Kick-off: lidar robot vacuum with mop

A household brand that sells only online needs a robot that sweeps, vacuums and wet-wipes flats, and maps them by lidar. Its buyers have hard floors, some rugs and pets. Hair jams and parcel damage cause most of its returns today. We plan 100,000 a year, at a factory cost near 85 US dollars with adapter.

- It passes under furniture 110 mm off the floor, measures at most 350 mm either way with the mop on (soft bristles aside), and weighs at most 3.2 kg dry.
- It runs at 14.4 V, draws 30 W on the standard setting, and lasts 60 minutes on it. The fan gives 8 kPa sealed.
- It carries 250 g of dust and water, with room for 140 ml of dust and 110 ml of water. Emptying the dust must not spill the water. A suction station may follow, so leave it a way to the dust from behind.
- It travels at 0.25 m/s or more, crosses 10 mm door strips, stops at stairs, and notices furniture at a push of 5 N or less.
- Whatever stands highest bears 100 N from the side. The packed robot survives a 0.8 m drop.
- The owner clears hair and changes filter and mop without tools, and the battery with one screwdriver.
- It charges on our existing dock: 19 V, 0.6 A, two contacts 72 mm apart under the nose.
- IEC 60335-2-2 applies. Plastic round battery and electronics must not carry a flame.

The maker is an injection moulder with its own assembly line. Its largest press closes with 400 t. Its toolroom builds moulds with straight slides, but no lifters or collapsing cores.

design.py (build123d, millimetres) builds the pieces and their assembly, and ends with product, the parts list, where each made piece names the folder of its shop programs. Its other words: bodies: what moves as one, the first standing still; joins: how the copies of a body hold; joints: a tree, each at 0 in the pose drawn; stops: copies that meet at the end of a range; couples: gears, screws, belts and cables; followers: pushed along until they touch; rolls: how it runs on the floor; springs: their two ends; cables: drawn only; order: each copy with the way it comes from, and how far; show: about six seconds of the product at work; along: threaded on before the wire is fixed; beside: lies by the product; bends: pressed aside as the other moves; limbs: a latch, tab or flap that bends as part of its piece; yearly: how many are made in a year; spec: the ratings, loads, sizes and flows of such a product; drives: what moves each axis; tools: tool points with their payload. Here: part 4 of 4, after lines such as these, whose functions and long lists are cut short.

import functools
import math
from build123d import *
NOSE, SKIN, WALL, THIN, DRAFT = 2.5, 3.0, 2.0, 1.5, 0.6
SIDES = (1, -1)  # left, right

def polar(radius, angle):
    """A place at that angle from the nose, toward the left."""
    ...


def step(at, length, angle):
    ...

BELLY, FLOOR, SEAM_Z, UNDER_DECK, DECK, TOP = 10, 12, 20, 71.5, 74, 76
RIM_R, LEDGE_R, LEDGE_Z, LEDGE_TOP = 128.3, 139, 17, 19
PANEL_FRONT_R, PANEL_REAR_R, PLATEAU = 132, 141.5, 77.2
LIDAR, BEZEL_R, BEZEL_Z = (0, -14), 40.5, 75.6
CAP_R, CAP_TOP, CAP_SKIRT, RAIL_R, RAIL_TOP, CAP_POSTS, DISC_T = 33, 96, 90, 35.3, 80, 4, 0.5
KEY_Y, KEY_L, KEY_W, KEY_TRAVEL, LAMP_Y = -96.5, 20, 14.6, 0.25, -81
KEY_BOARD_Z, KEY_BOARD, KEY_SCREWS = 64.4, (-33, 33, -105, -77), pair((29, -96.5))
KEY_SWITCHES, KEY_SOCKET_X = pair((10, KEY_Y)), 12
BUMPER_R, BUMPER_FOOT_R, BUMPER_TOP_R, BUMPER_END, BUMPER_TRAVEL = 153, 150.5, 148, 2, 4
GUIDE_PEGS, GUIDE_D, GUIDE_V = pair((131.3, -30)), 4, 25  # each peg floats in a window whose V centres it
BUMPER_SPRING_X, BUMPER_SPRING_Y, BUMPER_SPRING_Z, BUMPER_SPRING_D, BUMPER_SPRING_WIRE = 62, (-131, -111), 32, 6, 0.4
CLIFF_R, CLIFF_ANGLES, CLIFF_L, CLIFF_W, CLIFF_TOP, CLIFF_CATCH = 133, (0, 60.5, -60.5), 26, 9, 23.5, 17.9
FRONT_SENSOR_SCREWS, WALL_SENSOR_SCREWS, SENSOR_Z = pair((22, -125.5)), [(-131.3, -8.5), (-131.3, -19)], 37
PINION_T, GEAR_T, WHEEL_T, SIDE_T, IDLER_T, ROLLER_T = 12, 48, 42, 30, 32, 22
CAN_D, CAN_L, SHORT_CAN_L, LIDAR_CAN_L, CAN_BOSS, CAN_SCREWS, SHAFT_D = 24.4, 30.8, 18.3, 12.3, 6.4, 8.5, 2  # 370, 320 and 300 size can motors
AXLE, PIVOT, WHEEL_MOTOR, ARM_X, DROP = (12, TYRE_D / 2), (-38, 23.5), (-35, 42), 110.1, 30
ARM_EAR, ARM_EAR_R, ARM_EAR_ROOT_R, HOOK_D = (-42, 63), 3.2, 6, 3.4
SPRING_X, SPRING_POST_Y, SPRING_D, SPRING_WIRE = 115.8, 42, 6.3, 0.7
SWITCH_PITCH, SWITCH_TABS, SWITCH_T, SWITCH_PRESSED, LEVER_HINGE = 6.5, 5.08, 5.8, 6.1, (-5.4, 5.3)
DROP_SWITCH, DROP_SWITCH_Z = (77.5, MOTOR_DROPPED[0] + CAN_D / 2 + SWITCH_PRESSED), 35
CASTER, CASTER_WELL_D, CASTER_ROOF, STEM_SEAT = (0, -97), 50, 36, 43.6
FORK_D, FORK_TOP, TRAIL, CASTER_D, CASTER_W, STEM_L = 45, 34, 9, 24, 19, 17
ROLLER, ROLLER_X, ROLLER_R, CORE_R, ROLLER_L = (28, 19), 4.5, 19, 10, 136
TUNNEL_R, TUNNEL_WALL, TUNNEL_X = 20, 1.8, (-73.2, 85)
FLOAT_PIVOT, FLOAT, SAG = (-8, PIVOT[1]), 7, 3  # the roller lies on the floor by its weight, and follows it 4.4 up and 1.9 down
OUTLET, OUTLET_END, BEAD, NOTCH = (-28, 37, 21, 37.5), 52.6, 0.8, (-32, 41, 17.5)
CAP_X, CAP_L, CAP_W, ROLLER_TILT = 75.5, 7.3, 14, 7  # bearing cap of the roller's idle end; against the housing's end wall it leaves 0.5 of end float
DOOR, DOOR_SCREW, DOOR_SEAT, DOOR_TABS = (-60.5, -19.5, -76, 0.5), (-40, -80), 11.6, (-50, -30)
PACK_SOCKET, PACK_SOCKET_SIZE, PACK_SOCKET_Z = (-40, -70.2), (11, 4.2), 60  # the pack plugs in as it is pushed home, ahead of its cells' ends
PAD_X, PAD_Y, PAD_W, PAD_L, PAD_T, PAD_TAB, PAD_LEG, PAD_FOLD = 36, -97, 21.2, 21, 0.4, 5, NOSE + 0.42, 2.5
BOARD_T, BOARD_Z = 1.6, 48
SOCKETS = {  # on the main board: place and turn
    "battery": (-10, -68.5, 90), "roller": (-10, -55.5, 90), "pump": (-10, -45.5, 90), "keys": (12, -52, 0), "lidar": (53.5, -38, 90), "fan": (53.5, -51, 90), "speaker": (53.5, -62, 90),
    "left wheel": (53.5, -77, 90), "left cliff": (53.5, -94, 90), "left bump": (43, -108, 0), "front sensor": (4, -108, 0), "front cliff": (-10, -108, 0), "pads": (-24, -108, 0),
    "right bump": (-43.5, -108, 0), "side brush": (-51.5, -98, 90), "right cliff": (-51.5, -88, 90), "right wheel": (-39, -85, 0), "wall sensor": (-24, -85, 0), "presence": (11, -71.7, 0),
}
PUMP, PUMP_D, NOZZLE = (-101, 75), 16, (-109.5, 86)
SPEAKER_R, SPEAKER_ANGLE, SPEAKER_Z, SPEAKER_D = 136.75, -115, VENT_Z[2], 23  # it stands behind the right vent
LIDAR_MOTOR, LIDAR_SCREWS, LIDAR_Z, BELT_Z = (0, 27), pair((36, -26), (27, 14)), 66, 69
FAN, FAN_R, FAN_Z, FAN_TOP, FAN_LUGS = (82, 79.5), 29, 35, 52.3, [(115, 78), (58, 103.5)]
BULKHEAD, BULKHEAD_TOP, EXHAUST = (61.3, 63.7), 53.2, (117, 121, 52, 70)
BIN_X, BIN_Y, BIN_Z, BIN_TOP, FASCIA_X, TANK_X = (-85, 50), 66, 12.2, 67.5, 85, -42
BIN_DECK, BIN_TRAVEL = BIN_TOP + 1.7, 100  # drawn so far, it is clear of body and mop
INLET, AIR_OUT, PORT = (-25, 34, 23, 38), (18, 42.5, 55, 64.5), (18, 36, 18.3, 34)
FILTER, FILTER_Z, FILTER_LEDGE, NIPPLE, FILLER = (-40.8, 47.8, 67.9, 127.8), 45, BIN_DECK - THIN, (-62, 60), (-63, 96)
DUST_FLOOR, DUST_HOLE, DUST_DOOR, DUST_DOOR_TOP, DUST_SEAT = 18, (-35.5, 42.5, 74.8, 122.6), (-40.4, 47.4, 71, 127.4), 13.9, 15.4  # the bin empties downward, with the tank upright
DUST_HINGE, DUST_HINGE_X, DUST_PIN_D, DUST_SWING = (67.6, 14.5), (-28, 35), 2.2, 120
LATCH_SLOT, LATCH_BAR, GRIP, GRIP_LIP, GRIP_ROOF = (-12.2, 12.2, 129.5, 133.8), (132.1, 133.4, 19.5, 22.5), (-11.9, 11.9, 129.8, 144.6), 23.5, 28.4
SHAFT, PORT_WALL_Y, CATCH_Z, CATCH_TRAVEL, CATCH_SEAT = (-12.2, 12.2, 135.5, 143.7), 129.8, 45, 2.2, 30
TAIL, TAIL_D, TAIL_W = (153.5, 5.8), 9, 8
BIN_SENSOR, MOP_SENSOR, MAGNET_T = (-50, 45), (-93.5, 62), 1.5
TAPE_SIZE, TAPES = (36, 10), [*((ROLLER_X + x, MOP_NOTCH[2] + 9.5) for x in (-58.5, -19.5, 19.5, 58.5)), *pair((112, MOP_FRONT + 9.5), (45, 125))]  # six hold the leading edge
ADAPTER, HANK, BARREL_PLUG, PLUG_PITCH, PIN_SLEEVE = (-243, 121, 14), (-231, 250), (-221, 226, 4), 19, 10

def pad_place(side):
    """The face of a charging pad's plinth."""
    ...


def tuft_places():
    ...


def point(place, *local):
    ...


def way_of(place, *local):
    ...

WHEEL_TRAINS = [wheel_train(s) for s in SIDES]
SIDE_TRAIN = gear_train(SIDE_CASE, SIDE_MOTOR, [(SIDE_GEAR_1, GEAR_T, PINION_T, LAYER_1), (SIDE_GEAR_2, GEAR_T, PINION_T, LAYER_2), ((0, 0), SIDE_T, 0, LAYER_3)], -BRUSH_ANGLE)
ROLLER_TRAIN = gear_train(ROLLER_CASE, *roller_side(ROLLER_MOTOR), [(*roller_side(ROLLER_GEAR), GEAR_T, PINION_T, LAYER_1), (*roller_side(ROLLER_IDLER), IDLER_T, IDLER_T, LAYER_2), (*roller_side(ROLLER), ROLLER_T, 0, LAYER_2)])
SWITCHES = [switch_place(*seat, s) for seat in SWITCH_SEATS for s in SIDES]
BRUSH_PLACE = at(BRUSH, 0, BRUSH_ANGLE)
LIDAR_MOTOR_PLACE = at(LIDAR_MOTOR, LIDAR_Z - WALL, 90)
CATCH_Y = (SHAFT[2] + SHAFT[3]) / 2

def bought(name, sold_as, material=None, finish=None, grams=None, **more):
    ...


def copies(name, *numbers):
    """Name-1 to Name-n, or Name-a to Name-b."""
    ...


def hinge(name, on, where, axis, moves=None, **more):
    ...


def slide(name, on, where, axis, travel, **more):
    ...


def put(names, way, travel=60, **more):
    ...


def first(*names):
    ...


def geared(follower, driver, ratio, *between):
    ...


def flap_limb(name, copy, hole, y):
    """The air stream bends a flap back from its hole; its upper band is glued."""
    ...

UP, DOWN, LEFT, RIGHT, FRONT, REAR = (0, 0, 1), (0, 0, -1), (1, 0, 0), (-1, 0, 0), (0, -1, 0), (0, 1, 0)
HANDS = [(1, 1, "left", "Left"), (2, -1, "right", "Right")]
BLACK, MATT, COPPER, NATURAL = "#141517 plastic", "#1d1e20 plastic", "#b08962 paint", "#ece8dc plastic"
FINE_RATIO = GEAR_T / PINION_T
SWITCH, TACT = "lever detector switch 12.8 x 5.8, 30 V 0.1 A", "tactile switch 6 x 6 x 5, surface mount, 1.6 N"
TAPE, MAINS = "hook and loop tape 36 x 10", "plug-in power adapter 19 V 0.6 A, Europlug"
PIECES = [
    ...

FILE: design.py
    bought("Cliff sensor", "infrared cliff sensor module, 3.3 V", "PC", "#26282c plastic", 2.5), bought("Wall sensor", "infrared wall sensor module, 3.3 V", "PC", BLACK, 4),
    bought("Front sensor", "infrared obstacle and docking sensor module, 3.3 V", "PC", BLACK, 10),
    bought("Hall sensor", "Hall switch module, 3.3 V", "FR4", "black plastic", 0.3), bought("Presence magnet", "neodymium disc magnet 6 x 1.5", "steel", "nickel", 0.3),  # NdFeB
    bought("Microswitch", SWITCH, "pbt", "black plastic", 0.5), bought("Microswitch lever", SWITCH, "stainless steel 301", "stainless steel", 0.1),
    bought("Key switch", TACT, "pa6", "black plastic", 0.25), bought("Key switch button", TACT, "pom", "grey plastic", 0.03),
    bought("Bristle row", "nylon bristle strip, 132 long", "PA6", "#222226 plastic", 3, flexible=True), bought("Tuft", "nylon bristle tuft, 53 long", "PA6", "#a9aaa4 plastic", 0.3, flexible=True),
    bought("HEPA filter", "pleated HEPA filter 81 x 52 x 6.5, with pull tab and grooved rim", "paper", "white paper", 7),
    *(bought(n, f"self-adhesive foam sealing strip 1.6 x 2.1, {length} long", "foam", "dark grey foam", 0.2) for n, length in (("Filter seal", 263), ("Lid seal", 275), ("Door seal", 268))),
    bought("Tank valve", "spring check valve for 2 mm bore tube, opens at 5 kPa", "PP", "white plastic", 0.4), bought("Vent valve", "duckbill valve 3.4 mm", "silicone", "red rubber", 0.05),
    bought("Mop binding", "polyester edge binding 2.5 x 3.4", "fabric", "#9c9ca0 fabric", 3),
    bought("Hook tape", TAPE, "PA6", "black fabric", 0.2), bought("Loop tape", TAPE, "fabric", "white fabric", 0.2),
    bought("Adapter", MAINS, "PC", "#b9babd plastic", 75), bought("Adapter pin", MAINS, "brass", "nickel", 1), bought("Barrel plug", "DC plug 5.5 x 2.1, moulded on", "PVC", "dark grey plastic", 3),
]

BODIES = {
    "frame": ["Chassis-1"],
    "bumper": ["Bumper-1", "Bumper strip-1", "Surround-1", "Front window-1", "Side window-1", *copies("Strip screw", 6)],
    "caster": ["Caster fork-1", "Caster stem-1", "Caster axle-1"], "caster roller": ["Caster roller-1"], "tail roller": ["Tail roller-1"],
    "roller float": ["Roller housing-1", "Roller gear case-1", "Roller gear cover-1", "Roller motor-1", *copies("Motor screw", 7, 8), *copies("Short gear pin", 2), "Bearing cap-1", "Roller bush-1",
                     "Roller guard-1", *copies("Felt pad", 2), "Roller cover screw-1", *copies("Roller case screw", 2)],
    "roller": ["Roller core-1", *copies("Roller blade", 2), *copies("Bristle row", 2), "Roller drive end-1", "Roller idle end-1", "Roller stub-1", "Socket gear-1"],
    "roller idler": ["Idler gear-1"], "roller gear": ["Second gear-4"], "roller rotor": ["Roller motor shaft-1", "Pinion-4"],
    "side brush": ["Brush gear-1", "Brush hub-1", *copies("Tuft", 3)], "brush gear 2": ["Second gear-3"], "brush gear 1": ["First gear-3"], "brush rotor": ["Brush motor shaft-1", "Pinion-3"],
    "lidar": ["Lidar head-1", "Lidar bearing inner-1"], "lidar rotor": ["Lidar pulley-1"], "fan": ["Impeller-1"],
    "bin": ["Bin-1", "Bin top-1", "Filter frame-1", "Filter sponge-1", "HEPA filter-1", "Filter seal-1", "Bin lid-1", "Lid seal-1", "Filler plug-1", "Vent valve-1", "Tank valve-1",
            "Outlet gasket-1", "Inlet gasket-1", "Inlet flap-1", "Port flap-1", "Catch spring-1", "Presence magnet-1"],
    "catch": ["Bin catch-1"], "dust door": ["Dust door-1", "Door seal-1"],
    "power key": ["Key-1", "Key switch button-1"], "home key": ["Key-2", "Key switch button-2"],
}
JOINS = [
    ["Cap disc-1", "Turret cap-1", "glue"], ["Surround-1", "Bumper-1", "weld"], ["Front window-1", "Surround-1", "glue"], ["Side window-1", "Bumper-1", "glue"],
    ["Caster stem-1", "Caster fork-1", "press"], ["Caster axle-1", "Caster fork-1", "snap"], ["Tail pin-1", "Mop plate-1", "snap"],
    ["Tank socket-1", "Chassis-1", "press"], *([n, "Chassis-1", "glue"] for n in ("Speaker-1", "Pump-1", "Inlet frame-1", *copies("Hall sensor", 2))),
    ["Roller seal-1", "Inlet frame-1", "snap"],  # the housing carries its front collar along, and bends its folds
    *([n, "Chassis-1", "snap"] for n in copies("Cliff sensor", 3)), ["Fan gasket-1", "Fan duct-1", "glue"],
    *([n, "Chassis-1", "stake"] for n in copies("Charging pad", 2)),
    *([n, "Key board-1", "solder"] for n in copies("Key switch", 2)),
    *([f"Key-{k}", f"Key switch button-{k}", "rests"] for k in (1, 2)),
    *([n, "Roller core-1", "overmould"] for n in copies("Roller blade", 2)), *([n, "Roller core-1", "glue"] for n in copies("Bristle row", 2)),
    ["Roller drive end-1", "Roller core-1", "weld"], ["Roller idle end-1", "Roller core-1", "weld"], ["Roller stub-1", "Roller idle end-1", "press"], ["Roller bush-1", "Bearing cap-1", "press"],
    ["Roller guard-1", "Roller housing-1", "snap"], *([n, "Roller guard-1", "glue"] for n in copies("Felt pad", 2)),
    *([n, "Roller gear case-1", "press"] for n in copies("Short gear pin", 2)), *([n, "Side gear case-1", "press"] for n in copies("Gear pin", 5, 6)),
    ["Pinion-3", "Brush motor shaft-1", "press"], ["Pinion-4", "Roller motor shaft-1", "press"],
    ["Brush hub-1", "Brush gear-1", "snap"], *(["Brush hub-1", n, "overmould"] for n in copies("Tuft", 3)),
    ["Lidar bearing outer-1", "Lidar base-1", "press"], ["Lidar bearing inner-1", "Lidar head-1", "press"],
    ["Duct lid-1", "Fan duct-1", "weld"], ["Exhaust foam-1", "Blower-1", "glue"], *([n, "Blower-1", "snap"] for n in copies("Fan grommet", 2)),
    ["Bin top-1", "Bin-1", "weld"], ["Filler plug-1", "Bin top-1", "snap"], ["Vent valve-1", "Filler plug-1", "press"], ["Tank valve-1", "Bin-1", "press"],
    ["Filter frame-1", "Bin top-1", "weld"], ["Filter frame-1", "Bin-1", "glue"], ["Filter seal-1", "HEPA filter-1", "glue"], ["Bin lid-1", "Bin-1", "snap"], ["Lid seal-1", "Bin lid-1", "glue"], ["Door seal-1", "Dust door-1", "glue"],
    *([n, "Bin-1", "glue"] for n in ("Outlet gasket-1", "Inlet gasket-1", "Inlet flap-1", "Port flap-1", "Presence magnet-1")), ["Presence magnet-2", "Mop plate-1", "glue"],
    ["Mop plate-1", "Chassis-1", "snap"],  # it is pulled off by hand, and takes its magnet away from Hall sensor-2
    ["Mop binding-1", "Mop cloth-1", "sew"],
    *([n, "Mop plate-1", "glue"] for n in copies("Hook tape", len(TAPES))), *([n, "Mop cloth-1", "sew"] for n in copies("Loop tape", len(TAPES))),
]
JOINTS = [
    slide("bumper", "frame", (0, GUIDE_PEGS[0][1], LEDGE_Z), REAR, BUMPER_TRAVEL),  # it also floats sideways and turns about either peg, which tells left from right
    hinge("caster", "frame", (*CASTER, CASTER_ROOF), UP), hinge("caster roller", "caster", (CASTER[0], CASTER[1] + TRAIL, CASTER_D / 2), LEFT), hinge("tail roller", "frame", (0, *TAIL), LEFT),
    hinge("roller float", "frame", (0, *FLOAT_PIVOT), LEFT, range=[-SAG, FLOAT], lifted=True),
    hinge("roller", "roller float", (ROLLER_X, *ROLLER), LEFT),
    *(hinge(n, "roller float", point(place), LEFT) for n, place in zip(("roller rotor", "roller gear", "roller idler"), (ROLLER_TRAIN["pinion"], *ROLLER_TRAIN["gears"]))),
    *(hinge(n, "frame", point(place), UP) for n, place in zip(("brush rotor", "brush gear 1", "brush gear 2", "side brush"), (SIDE_TRAIN["pinion"], *SIDE_TRAIN["gears"]))),
    hinge("lidar", "frame", (*LIDAR, LIDAR_Z), UP), hinge("lidar rotor", "frame", (*LIDAR_MOTOR, LIDAR_Z), UP), hinge("fan", "frame", (*FAN, FAN_Z), UP),
    slide("bin", "frame", (0, BIN_Y, FLOOR), REAR, BIN_TRAVEL, comes_out=True, after={"catch": CATCH_TRAVEL}, holds_by=["Bin catch-1", "Shell-1"]),
    hinge("dust door", "bin", (0, *DUST_HINGE), RIGHT, range=[0, DUST_SWING], after={"catch": CATCH_TRAVEL, "bin": BIN_TRAVEL, "door hook": 5}, holds_by=["Dust door-1", "Bin-1"], lifted=True),
    slide("catch", "bin", (0, CATCH_Y, CATCH_Z), DOWN, CATCH_TRAVEL),
    *(slide(n, "frame", (*p, PLATEAU), DOWN, KEY_TRAVEL, holds_by=[f"Key switch button-{k}", f"Key switch-{k}"]) for k, n, p in zip((1, 2), ("power key", "home key"), KEY_SWITCHES)),
]
COUPLES = [
    geared("roller idler", "roller", -ROLLER_T / IDLER_T, "Idler gear-1", "Socket gear-1"), geared("roller gear", "roller idler", -IDLER_T / PINION_T, "Second gear-4", "Idler gear-1"),
    geared("roller rotor", "roller gear", -FINE_RATIO, "Pinion-4", "Second gear-4"),
    geared("brush gear 2", "side brush", -SIDE_T / PINION_T, "Second gear-3", "Brush gear-1"), geared("brush gear 1", "brush gear 2", -FINE_RATIO, "First gear-3", "Second gear-3"),
    geared("brush rotor", "brush gear 1", -FINE_RATIO, "Pinion-3", "First gear-3"),
    {"follows": "lidar rotor", "drive": "lidar", "between": ["Lidar pulley-1", "Lidar head-1"], "belt": "Lidar belt-1"},
]
STOPS = [
    {"joint": "roller float", "at": -SAG, "between": ["Roller housing-1", "Chassis-1"]}, {"joint": "roller float", "at": FLOAT, "between": ["Roller gear case-1", "Shell-1"]},
    *({"joint": "bumper", "at": end, "between": ["Bumper strip-1", "Chassis-1"]} for end in (0, BUMPER_TRAVEL)),
    {"joint": "catch", "at": 0, "between": ["Bin catch-1", "Bin top-1"]}, {"joint": "catch", "at": CATCH_TRAVEL, "between": ["Bin catch-1", "Bin-1"]},
]
SPRINGS = [{"copy": "Catch spring-1", "from": ["bin", [0, CATCH_Y, CATCH_SEAT]], "to": ["catch", [0, CATCH_Y, CATCH_Z]]}]
FOLLOWERS, WHEEL_ORDER = [], []

for (k, side, hand, Hand), train in zip(HANDS, WHEEL_TRAINS):
    arm, wheel, case, cover, twice = f"{hand} arm", f"{hand} wheel", f"{Hand} arm-1", f"{Hand} arm cover-1", (2 * k - 1, 2 * k)
    out, inward = (side, 0, 0), (-side, 0, 0)
    BODIES |= {
        arm: [case, cover, f"Wheel motor-{k}", f"Encoder board-{k}", *copies("Motor screw", *twice), *copies("Gear pin", *twice), *copies("Axle bush", *twice), *copies("Cover screw", 3 * k - 2, 3 * k)],
        wheel: [f"{n}-{k}" for n in ("Wheel gear", "Axle", "Wheel hub", "Tyre")], f"{hand} gear 2": [f"Second gear-{k}"], f"{hand} gear 1": [f"First gear-{k}"],
        f"{hand} rotor": [f"{n}-{k}" for n in ("Wheel motor shaft", "Pinion", "Encoder magnet")],
    }
    JOINS += [*([n, case, "press"] for n in copies("Gear pin", *twice) + copies("Axle bush", *twice)), [f"Encoder board-{k}", f"Wheel motor-{k}", "solder"], [f"Axle-{k}", f"Wheel hub-{k}", "press"],
              [f"Tyre-{k}", f"Wheel hub-{k}", "overmould"], *([f"{n}-{k}", f"Wheel motor shaft-{k}", "press"] for n in ("Pinion", "Encoder magnet"))]
    JOINTS += [hinge(arm, "frame", (side * ARM_X, *PIVOT), RIGHT, range=[0, DROP], lifted=True),
               *(hinge(f"{hand} {n}", arm, point(place), LEFT) for n, place in zip(("rotor", "gear 1", "gear 2", "wheel"), (train["pinion"], *train["gears"])))]
    COUPLES += [geared(f"{hand} gear 2", wheel, -WHEEL_T / PINION_T, f"Second gear-{k}", f"Wheel gear-{k}"), geared(f"{hand} gear 1", f"{hand} gear 2", -FINE_RATIO, f"First gear-{k}", f"Second gear-{k}"),
                geared(f"{hand} rotor", f"{hand} gear 1", -FINE_RATIO, f"Pinion-{k}", f"First gear-{k}")]
    STOPS += [{"joint": arm, "at": end, "between": [n, f"{Hand} wheel housing-1"]} for end, n in ((0, cover), (DROP, case))]
    SPRINGS += [{"copy": f"Wheel spring-{k}", "from": [arm, [side * SPRING_X, ARM_EAR[0] + HOOK_D / 2, ARM_EAR[1]]], "to": ["frame", [side * SPRING_X, SPRING_POST_Y - HOOK_D / 2, ARM_EAR[1]]]},
                {"copy": f"Bumper spring-{k}", **{end: [body, [side * BUMPER_SPRING_X, y, BUMPER_SPRING_Z]] for end, body, y in zip(("from", "to"), ("bumper", "frame"), BUMPER_SPRING_Y)}}]
    for name, number, presser in ((f"{hand} drop switch", k, f"Wheel motor-{k}"), (f"{hand} bump switch", k + 2, "Bumper-1")):
        BODIES[name] = [f"Microswitch lever-{number}"]
        JOINTS.append(hinge(name, "frame", point(SWITCHES[number - 1], *LEVER_HINGE, SWITCH_T / 2), way_of(SWITCHES[number - 1], 0, 0, -1), range=[0, 10.5]))
        FOLLOWERS.append({"joint": name, "between": [f"Microswitch lever-{number}", presser], "toward": -1})
    WHEEL_ORDER += [
        {"group": f"{hand} tyre", "steps": [first(f"Wheel hub-{k}"), put(f"Tyre-{k}", out, 25)]},
        {"group": f"{hand} module", "steps": [
            first(case), put(f"Axle bush-{2 * k - 1}", inward), put(f"Axle bush-{2 * k}", out), put([f"Wheel motor-{k}", f"Wheel motor shaft-{k}"], inward), put(copies("Motor screw", *twice), out),
            put(f"Encoder board-{k}", inward), put(f"Encoder magnet-{k}", inward), put(f"Pinion-{k}", out), put(copies("Gear pin", *twice), out),
            *(put(f"{n}-{k}", out) for n in ("First gear", "Second gear", "Wheel gear", "Axle")), put(f"@{hand} tyre", inward), put(cover, out), put(copies("Cover screw", 3 * k - 2, 3 * k), out)]},
    ]

ORDER = [
    *WHEEL_ORDER,
    {"group": "roller", "steps": [first("Roller core-1"), put("Roller blade-1", UP), put("Roller blade-2", DOWN), put("Bristle row-1", FRONT), put("Bristle row-2", REAR),
                                  put("Roller drive end-1", RIGHT), put("Roller idle end-1", LEFT), put("Roller stub-1", LEFT)]},
    {"group": "bearing cap", "steps": [first("Bearing cap-1"), put("Roller bush-1", RIGHT)]},
    {"group": "capped roller", "steps": [first("@roller"), put("@bearing cap", LEFT)]},
    {"group": "roller drive", "steps": [first("Roller gear case-1"), put(["Roller motor-1", "Roller motor shaft-1"], LEFT), put(copies("Motor screw", 7, 8), RIGHT), put("Pinion-4", RIGHT),
                                        put(copies("Short gear pin", 2), RIGHT), *(put(n, RIGHT) for n in ("Second gear-4", "Socket gear-1", "Idler gear-1", "Roller gear cover-1", "Roller cover screw-1"))]},
    {"group": "inlet", "steps": [first("Inlet frame-1"), put("Roller seal-1", FRONT)]},
    {"group": "roller module", "steps": [first("Roller housing-1"), put("@roller drive", RIGHT), put(copies("Roller case screw", 2), RIGHT), put("@inlet", REAR)]},
    {"group": "guard", "steps": [first("Roller guard-1"), put(copies("Felt pad", 2), DOWN)]},
    {"group": "brush motor", "steps": [first("Side gear lid-1"), put(["Brush motor-1", "Brush motor shaft-1"], UP), put(copies("Motor screw", 5, 6), DOWN), put("Pinion-3", DOWN)]},
    {"group": "brush drive", "steps": [first("Side gear case-1"), put(copies("Gear pin", 5, 6), UP), *(put(n, UP) for n in ("Brush gear-1", "Second gear-3", "First gear-3", "@brush motor")), put(copies("Side lid screw", 2), UP)]},
    {"group": "side brush", "steps": [first("Brush hub-1"), *(put(n, way_of(BRUSH_PLACE * place, 1, 0, 0)) for n, place in zip(copies("Tuft", 3), tuft_places()))]},
    {"group": "caster", "steps": [first("Caster roller-1"), put("Caster axle-1", LEFT)]},
    {"group": "fork", "steps": [first("Caster fork-1"), put("@caster", DOWN)]},
    {"group": "duct", "steps": [first("Fan duct-1"), put("Duct lid-1", UP)]},
    {"group": "blower", "steps": [first("Blower-1", "Impeller-1"), put(copies("Fan grommet", 2), UP), put(copies("Fan sleeve", 2), UP), put("Exhaust foam-1", LEFT), put("Fan gasket-1", UP), put("@duct", UP), put(copies("Duct screw", 2), UP)]},
    {"group": "lidar", "steps": [first("Lidar base-1"), put(["Lidar bearing outer-1", "Lidar bearing inner-1"], UP), put("Lidar head-1", UP), put(["Lidar motor-1", "Lidar pulley-1"], DOWN), put(copies("Motor screw", 9, 10), UP), {"put": ["Lidar belt-1"], "in_place": "wound"}]},
    {"group": "key board", "steps": [first("Key board-1"), *(put([f"Key switch-{k}", f"Key switch button-{k}"], UP) for k in (1, 2))]},
    {"group": "top", "steps": [first("Shell-1"), put("@key board", DOWN), put(copies("Key board screw", 2), DOWN), put(copies("Key", 2), UP), put("Top panel-1", UP), put("Turret cap-1", UP), put("Cap disc-1", UP), put("Bezel-1", UP),
                               put(copies("Panel screw", 12), DOWN), put("@lidar", DOWN), put(copies("Lidar screw", 4), DOWN)]},
    {"group": "bumper", "steps": [first("Bumper-1"), put("Surround-1", FRONT), put("Front window-1", FRONT), put("Side window-1", RIGHT)]},
    {"group": "filter", "steps": [first("HEPA filter-1"), {"put": ["Filter seal-1"], "in_place": "wound"}]},
    {"group": "lid", "steps": [first("Bin lid-1"), put("Lid seal-1", DOWN)]},
    {"group": "dust door", "steps": [first("Dust door-1"), put("Door seal-1", UP)]},
    {"group": "plug", "steps": [first("Filler plug-1"), put("Vent valve-1", DOWN)]},
    {"group": "bin", "steps": [first("Bin-1"), put("Inlet flap-1", UP), put("Port flap-1", UP), put(["Outlet gasket-1", "Inlet gasket-1", "Presence magnet-1"], FRONT), put("Catch spring-1", UP), put("Bin catch-1", UP),
                               {"put": ["Tank valve-1"], "path": [[0, 5, 0], [0, 0, 30]]}, *(put(n, UP) for n in ("Bin top-1", "Filter frame-1", "Filter sponge-1", "@filter", "@lid", "@plug")),
                               {"put": ["@dust door"], "turn": {"at": [0, *DUST_HINGE], "axis": list(RIGHT), "angle": 90}, "path": [[0, -30, 0]]}]},
    {"group": "tail", "steps": [first("Tail roller-1"), put("Tail pin-1", LEFT)]},
    {"group": "cloth", "steps": [first("Mop cloth-1"), put("Mop binding-1", UP), put(copies("Loop tape", len(TAPES)), UP)]},
    {"group": "mop", "steps": [first("Mop plate-1"), put("Presence magnet-2", UP), put("@tail", DOWN), put(copies("Hook tape", len(TAPES)), DOWN), put("@cloth", DOWN)]},
    first("Chassis-1"), put(copies("Charging pad", 2), way_of(pad_place(1), *DOWN)), *(put(n, UP, 30) for n in copies("Cliff sensor", 3)), put("Hall sensor-1", UP), put("Speaker-1", UP), put(["Hall sensor-2", "Pump-1", "Tank socket-1"], UP, 80),
    put("@fork", DOWN), put("Caster stem-1", UP), put("@roller module", UP, 80), *(put([f"Microswitch-{k}", f"Microswitch lever-{k}"], UP) for k in range(1, 5)), put(copies("Switch screw", 4), UP),
    put("Pack socket-1", UP), put(copies("Socket screw", 2), UP), put("Nose weight-1", UP), put(copies("Weight screw", 2), UP),
    put("@left module", UP, 80), put("@right module", UP, 80), put("Pivot pin-1", LEFT), put("Pivot pin-2", RIGHT), put(copies("Wheel spring", 2), UP), put(["Left wheel housing-1", "Right wheel housing-1"], UP), put(copies("Housing screw", 6), UP),
    put("@brush drive", UP, 70), put(copies("Side foot screw", 2), UP), put("@blower", UP), put(copies("Fan screw", 2), UP),
    put(["Front sensor-1", "Wall sensor-1"], UP), put(copies("Sensor screw", 4), UP), put("Main board-1", UP), put(copies("Board screw", 4), UP), put(copies("Bumper spring", 2), UP),
    put("@bin", REAR, BIN_TRAVEL),  # it also slides into the closed body, where the ramp of its catch gives way
    put("@top", UP), put(copies("Shell screw", 8), DOWN, 70), put("@bumper", FRONT, 170), put("Bumper strip-1", DOWN), put(copies("Strip screw", 6), DOWN),
    put("Battery-1", DOWN), {"put": ["Battery door-1"], "turn": {"at": [DOOR_SCREW[0], DOOR[3], BELLY + 1], "axis": [1, 0, 0], "angle": 7}, "path": [[0, -2.8, -0.3], [0, 0, -30]]}, put("Door screw-1", DOWN),
    {"put": ["@capped roller"], "turn": {"at": [TUNNEL_X[0] + 1, *ROLLER], "axis": list(REAR), "angle": ROLLER_TILT}, "path": [[6.8, 0, -0.83], [0, 0, -50]]},
    put("@guard", DOWN), put("@side brush", DOWN), put("@mop", DOWN), put(["Adapter-1", *copies("Adapter pin", 2)], UP), put("Barrel plug-1", UP),
]


def wires(d, colours, *corners, across=LEFT, start="frame", end="frame"):
    """Cores of diameter d, side by side, along corners that are rounded to three diameters at least. Their ends lie on the body that end names."""
    corners, across, wide = [Vector(c) for c in corners], Vector(across), (len(colours) - 1) / 2
    ways = [(b - a).normalized() for a, b in zip(corners, corners[1:])]
    through = [(corners[0], ways[0], across)]
    for corner, before, after in zip(corners[1:], ways, ways[1:]):
        angle = before.get_angle(after)
        tangent = (3.1 + wide) * d * math.tan(math.radians(angle / 2))
        if (corner - before * tangent - through[-1][0]).dot(before) > 0.2:
            through.append((corner - before * tangent, before, across))
        across = across.rotate(Axis((0, 0, 0), before.cross(after)), angle)
        through.append((corner + after * tangent, after, across))
    through = [p for p in through if (p[0] - corners[-1]).length > 0.2] + [(corners[-1], ways[-1], across)]
    bodies = [start] * (len(through) - 1) + [end]
    core = lambda k: [[body, [round(v, 2) for v in p + side * (k - wide) * d], [round(v, 3) for v in way]] for body, (p, way, side) in zip(bodies, through)]
    return [{"d": d, "finish": f"{colour} plastic", "through": core(k)} for k, colour in enumerate(colours)]


def plugged(socket, d, colours, *corners, pin=0, **more):
    """Cores that rise from their plug on the main board, that far along it, to the height of their first corner."""
    x, y, turn = SOCKETS[socket]
    foot = step((x, y), pin, turn)
    return wires(d, colours.split(), (*foot, PLUG_TOP), (*foot, corners[0][2]), *corners, across=(*step((0, 0), 1, turn), 0), **more)


def tabs(motor, length):
    return [point(motor, 0, s * CAN_SCREWS, -length - 2.4) for s in SIDES]


def hank():
    """The adapter's cord, folded five times and tied at its waist."""
    x, y = ADAPTER[0] - 4, ADAPTER[1] + 46
    through = [((x, y, ADAPTER[2]), REAR), ((x, y + 26, 5), (0, 1, -0.3)), ((x + 5, y + 64, 1.3), (0.4, 1, 0))]
    for k, (far, near) in enumerate((((-237, 284), (-233, 204)), ((-233, 280), (-232, 200)), ((-228, 284), (-234, 206)), ((-224, 288), (-215, 186)))):
        z = 1.3 + 2.5 * k
        through += [((HANK[0] - 2.6, HANK[1], z), REAR), ((far[0] - 7.5, far[1] - 7.5, z), REAR), ((*far, z), LEFT), ((far[0] + 7.5, far[1] - 7.5, z), FRONT),
                    ((HANK[0] + 2.6, HANK[1], z), FRONT), ((near[0] + 7.5, near[1] + 7.5, z), FRONT), ((*near, z + 1.2), RIGHT), ((near[0] - 7.5, near[1] + 7.5, z + 2.5), REAR)]
    through += [((HANK[0] - 2.6, HANK[1], 11.3), REAR), ((-238, 272, 11.3), REAR), ((-230.5, 279.5, 11.3), LEFT), ((-223, 272, 11.3), FRONT), ((HANK[0] + 5, HANK[1], 10), FRONT), (BARREL_PLUG, (0.25, -1, 0))]
    return {"d": 2.4, "finish": "dark grey plastic", "through": [["frame", list(p), list(way)] for p, way in through]}


# The pads bring 19 V 0.6 A to the charger and to the step-down stage, so the robot wakes on its dock with an empty pack. Lidar and sensors have load switches.
#   wheel motors, stall 1.3 A      DRV8871 bridges on 14.4 V, limit 0.78 A   "left wheel", "right wheel", with the 3.3 V Hall encoders and the drop switches
#   roller motor, stall 3.5 A      AO3400A switch on 14.4 V, 5.7 A           "roller"; a shunt shows jams and carpet
#   side brush motor, stall 0.5 A  AO3400A switch on 14.4 V                  "side brush"; a shunt shows jams
#   suction motor, 1.75 A          its own driver on 14.4 V, PWM and tacho   "fan"
#   lidar 0.35 A, and its motor    5 V, a serial input, an AO3400A switch    "lidar"; a coil and an optical link cross the turning head
#   pump, 0.2 A                    AO3400A switch on 5 V                     "pump"
#   speaker                        PAM8302 amplifier on 5 V                  "speaker"
#   cliff, wall and front sensors  3.3 V, analogue inputs                    "left cliff", "right cliff", "front cliff", "wall sensor", "front sensor"
#   bin and mop sensors            3.3 V, Hall switches on two inputs        "presence"
#   bump switches, keys and lamp   inputs and an output of the controller    "left bump", "right bump", "keys"; either key stops all drives, and the power key closes the main switch
PLUG_TOP, FOREBAY = BOARD_Z + BOARD_T + 6, -117.7
BRUSH_TABS, ROLLER_TABS, LIDAR_TABS = tabs(SIDE_TRAIN["motor"], SHORT_CAN_L), tabs(ROLLER_TRAIN["motor"], CAN_L), tabs(LIDAR_MOTOR_PLACE, LIDAR_CAN_L)
SENSOR_CORES = "red black yellow"
CABLES = [
    *plugged("battery", 1.5, "red red yellow black black", (-24, -69, PACK_SOCKET_Z + 4), (PACK_SOCKET[0] + PACK_SOCKET_SIZE[0] / 2, PACK_SOCKET[1], PACK_SOCKET_Z + 3.8)),
    # The leads of keys and lidar hang in loops beside the board, about 150 long and more: they are plugged in with the top standing at the chassis' side.
    *plugged("keys", 1, "red blue white black", (64, -46, 65), (64, -46, 27), (64, -26, 27), (64, -26, 65), (44, -60, 65), (KEY_SOCKET_X, -62, KEY_BOARD_Z - 2.4), (KEY_SOCKET_X, KEY_BOARD[3], KEY_BOARD_Z - 2.4)),
    *plugged("front sensor", 1, "red black yellow white", (4, -122, 61), (4, -122, 47), (4, -129.5, 47)),
    *plugged("front cliff", 1, SENSOR_CORES, (-10, -126.5, 60.5), (-10, -126.5, 33), (-2, -CLIFF_R, 29), (-2, -CLIFF_R, CLIFF_TOP)),
    *plugged("wall sensor", 1, SENSOR_CORES, (-40, -79, 60.3), (-75, -68, 66), (-127, -58, 66), (-136.8, -21.5, 62), (-136.8, -21.5, SENSOR_Z + 19)),
    *plugged("lidar", 1, SENSOR_CORES, (66, -16, 61.5), (66, -16, 24), (66, -4, 24), (66, -4, 61.5), (29, -14, 61.5), pin=2),
    *plugged("fan", 1.2, "red black blue yellow", (70, -25, 62), (83.3, 52.3, 60), (96, 56.8, 60), (96, 56.8, FAN_TOP)),
    *plugged("speaker", 1, "red black", (-24, -58, 63.7), (-48, -36, 57), (-48, -8, 56.6), (-26, 3, 56.4), (-16, 14, 50), (-16, 59, 53.5), (-84, 59, 53.5), (*polar(SPEAKER_R, SPEAKER_ANGLE), SPEAKER_Z + 8)),
    *plugged("pump", 1, "red black", (-24, -46, 60), (-38, -36, 57), (-38, 0, 57), (-27, 12, 54), (-27, 55, 54), (PUMP[0], 57, 46), (PUMP[0], 57, 29.5), (PUMP[0], PUMP[1] - PUMP_D / 2, 29.5)),
    *plugged("presence", 0.8, SENSOR_CORES, (-4, -62, 59.5), (-22, -62, 59.5), (-42, -36, 57), (-42, -3, 56.6), (-31, 4, 56.6), (-23, 16, 51), (-23, 53, 51), (BIN_SENSOR[0], 53, BIN_SENSOR[1]), (BIN_SENSOR[0], BULKHEAD[0] - 2.1, BIN_SENSOR[1]), pin=-1.5),
    *plugged("presence", 0.8, SENSOR_CORES, (-4, -60, 61.5), (-22, -60, 61.5), (-45, -36, 57), (-45, -6, 56.6), (-28, 3, 56.6), (-20, 15, 51), (-20, 57, 52.5), (MOP_SENSOR[0], 57, 42), (*MOP_SENSOR, 30), (*MOP_SENSOR, FLOOR + 2.5), pin=1.5),
    *wires(3.4, ["white"], (NIPPLE[0], 54, NIPPLE[1]), (NIPPLE[0], 43.2, NIPPLE[1]), (-83.5, 43.2, 60), (-83.5, 59.4, 60), (PUMP[0], PUMP[1] - 4, 60), (PUMP[0], PUMP[1] - 4, FLOOR + 37)),  # hose from the tank
    *wires(3.4, ["white"], (PUMP[0], PUMP[1] + 4, FLOOR + 37), (PUMP[0], PUMP[1] + 4, 60), (-115.5, 63.5, 60), (-115.5, 63.5, 40), (*NOZZLE, 30), (*NOZZLE, FLOOR + 8)),  # hose to the mop
    *wires(3, ["white"], (NIPPLE[0], BIN_Y + 14.8, NIPPLE[1]), (NIPPLE[0], BIN_Y + 24.5, NIPPLE[1]), (NIPPLE[0], BIN_Y + 24.5, BIN_Z + WALL + 0.5), start="bin", end="bin"),  # dip tube
    hank(),
]  # the leads to the board end in keyed JST plugs
for (k, side, hand, _), train, colour in zip(HANDS, WHEEL_TRAINS, ("red", "black")):
    encoder_plug, cliff, pads_x = point(train["motor"], -7.25, 0, -CAN_L - 5.7), polar(CLIFF_R, side * (CLIFF_ANGLES[1] - 3.5)), SOCKETS["pads"][0] - side
    pad_tab, brush_tab, roller_tab, lidar_tab = point(pad_place(side), 1.7 - PAD_W / 2, 0, PAD_LEG + PAD_T), BRUSH_TABS[k - 1], ROLLER_TABS[k - 1], LIDAR_TABS[k - 1]
    CABLES += [
        *plugged(f"{hand} wheel", 1.1, "red black white yellow black", (side * 78, -61, 63), (side * 66, encoder_plug[1], 63), (side * 66, *encoder_plug[1:]), encoder_plug, pin=-2, end=f"{hand} arm"),
        *plugged(f"{hand} cliff", 1, SENSOR_CORES, (*cliff, 60.5), (*cliff, CLIFF_TOP)),
        *plugged("pads", 1.4, colour, (pads_x, FOREBAY, 60.3), (pads_x, FOREBAY, 43 + side), (*pad_tab[:2], 42), pad_tab, pin=-side),
        *plugged("side brush", 1.2, colour, (*brush_tab[:2], 63.2 + side), brush_tab, pin=-side),
        *plugged("roller", 1.6, colour, (-24, -52 - side, 60.8), (-33 - side, -40, 57.5), (-33 - side, 0, 57.5), (-33 - side, *roller_tab[1:]), roller_tab, pin=-1.25 * side, end="roller float"),
        *plugged("lidar", 1, colour, (62 + side, -20, 59.5), (62 + side, -20, 24), (62 + side, -6, 24), (62 + side, -6, 54), (38 + side, 8, 49.5), (lidar_tab[0] + 10, 18 + side, 49.3), lidar_tab, pin=-3 - side),
    ]
    for n, core in enumerate(("blue", "black")):
        drop_tab = side * (DROP_SWITCH[0] - n * SWITCH_TABS), DROP_SWITCH[1] + 4.3, DROP_SWITCH_Z + 3.5
        bump_tab = point(SWITCHES[k + 1], -n * SWITCH_TABS, -4.3, SWITCH_T / 2)
        CABLES += plugged(f"{hand} wheel", 1, core, (side * (76 - 1.5 * n), -70 + n, 59), (*drop_tab[:2], 59), drop_tab, pin=4 + 2 * n)
        CABLES += plugged(f"{hand} bump", 1, core, (*bump_tab[:2], 66 + n), bump_tab, pin=side * (2 * n - 1))

product = {
    "name": "Lidar robot vacuum with mop",
    "yearly": 100000,
    "pieces": {name: entry for piece in PIECES for name, entry in piece.items()},
    "bodies": BODIES,
    "joins": JOINS,
    "joints": JOINTS,
    "stops": STOPS,
    "couples": COUPLES,
    "followers": FOLLOWERS,
    "springs": SPRINGS,
    "limbs": [flap_limb("inlet flap", "Inlet flap-1", INLET, BIN_Y + 2.2), flap_limb("port flap", "Port flap-1", PORT, PORT_WALL_Y + 1.1),
              {"name": "door hook", "of": "Dust door-1", "box": [[-6, LATCH_BAR[0] - 2, DUST_DOOR_TOP + 0.5], [6, LATCH_BAR[1], GRIP_ROOF]], "at": [0, LATCH_BAR[0] - 0.85, DUST_DOOR_TOP + 0.5], "axis": [1, 0, 0], "range": [0, 5]}],
    "bends": [[n, other] for n in copies("Tuft", 3) for other in ("Caster roller-1", "Tyre-2")] + [["Roller seal-1", n] for n in ("Roller housing-1", "Roller guard-1")],
    "rolls": {"along": list(FRONT), "wheels": [["left wheel", "Tyre-1"], ["right wheel", "Tyre-2"], ["caster roller", "Caster roller-1"]]},
    # Wheels 56:1, roller 7.3:1, side brush 40:1, lidar 5.8:1; each spur stage passes nine tenths of its torque.
    "drives": [
        *({"joint": f"{hand} wheel", "by": [f"Wheel motor-{k}", f"Wheel motor shaft-{k}"], "rated": 0.18, "peak": 0.6, "speed": 530} for k, _, hand, _ in HANDS),
        {"joint": "roller", "by": ["Roller motor-1", "Roller motor shaft-1"], "rated": 0.043, "peak": 0.15, "speed": 7500},
        {"joint": "side brush", "by": ["Brush motor-1", "Brush motor shaft-1"], "rated": 0.033, "peak": 0.1, "speed": 900},
        {"joint": "lidar", "by": ["Lidar motor-1", "Lidar pulley-1"], "rated": 0.002, "peak": 0.008, "speed": 1800},
        {"joint": "fan", "by": ["Blower-1", "Impeller-1"], "rated": 0.003, "peak": 0.006, "speed": 312000},
    ],
    "tools": [{"on": "Bin-1", "at": [-20, 100, 35], "payload_kg": 0.25}],  # dust and water
    "cables": CABLES,
    "order": ORDER,
    "beside": ["Adapter-1", *copies("Adapter pin", 2), "Barrel plug-1"],  # the adapter feeds the pads through a dock
    "show": [
        {"move": {"power key": KEY_TRAVEL}, "seconds": 0.3},
        {"move": {"power key": 0, "lidar": 360, "fan": 720}, "seconds": 0.7},
        {"move": {"roll": 260, "lidar": 1800, "fan": 4320, "roller": 2160, "side brush": 1080}, "seconds": 3, "steady": True},
        {"move": {"roll": 270, "bumper": BUMPER_TRAVEL, "lidar": 2000, "fan": 4700, "roller": 2400, "side brush": 1200}, "seconds": 0.4, "steady": True},
        {"move": {"roll": 150, "bumper": 0, "caster": 180, "roller float": FLOAT / 2, "lidar": 2880, "fan": 6480, "roller": 3600, "side brush": 1800}, "seconds": 1.6, "steady": True},
    ],
    "spec": {"size": [None, None, CAP_TOP], "grams": 2800, "volts": 14.4, "watts": 30, "flows": [
        {"of": "air", "bar": 0.08, "in": [ROLLER_X, OUTLET_END - 2, 30], "out": [0, 100, 30], "open": {"inlet flap": 50}, "bore": 6},  # roller to bin
        {"of": "air", "bar": 0.08, "in": [0, 100, 62], "out": [EXHAUST[0] - 3, 61, 44], "bore": 6},  # filter to exhaust
    ]},
}
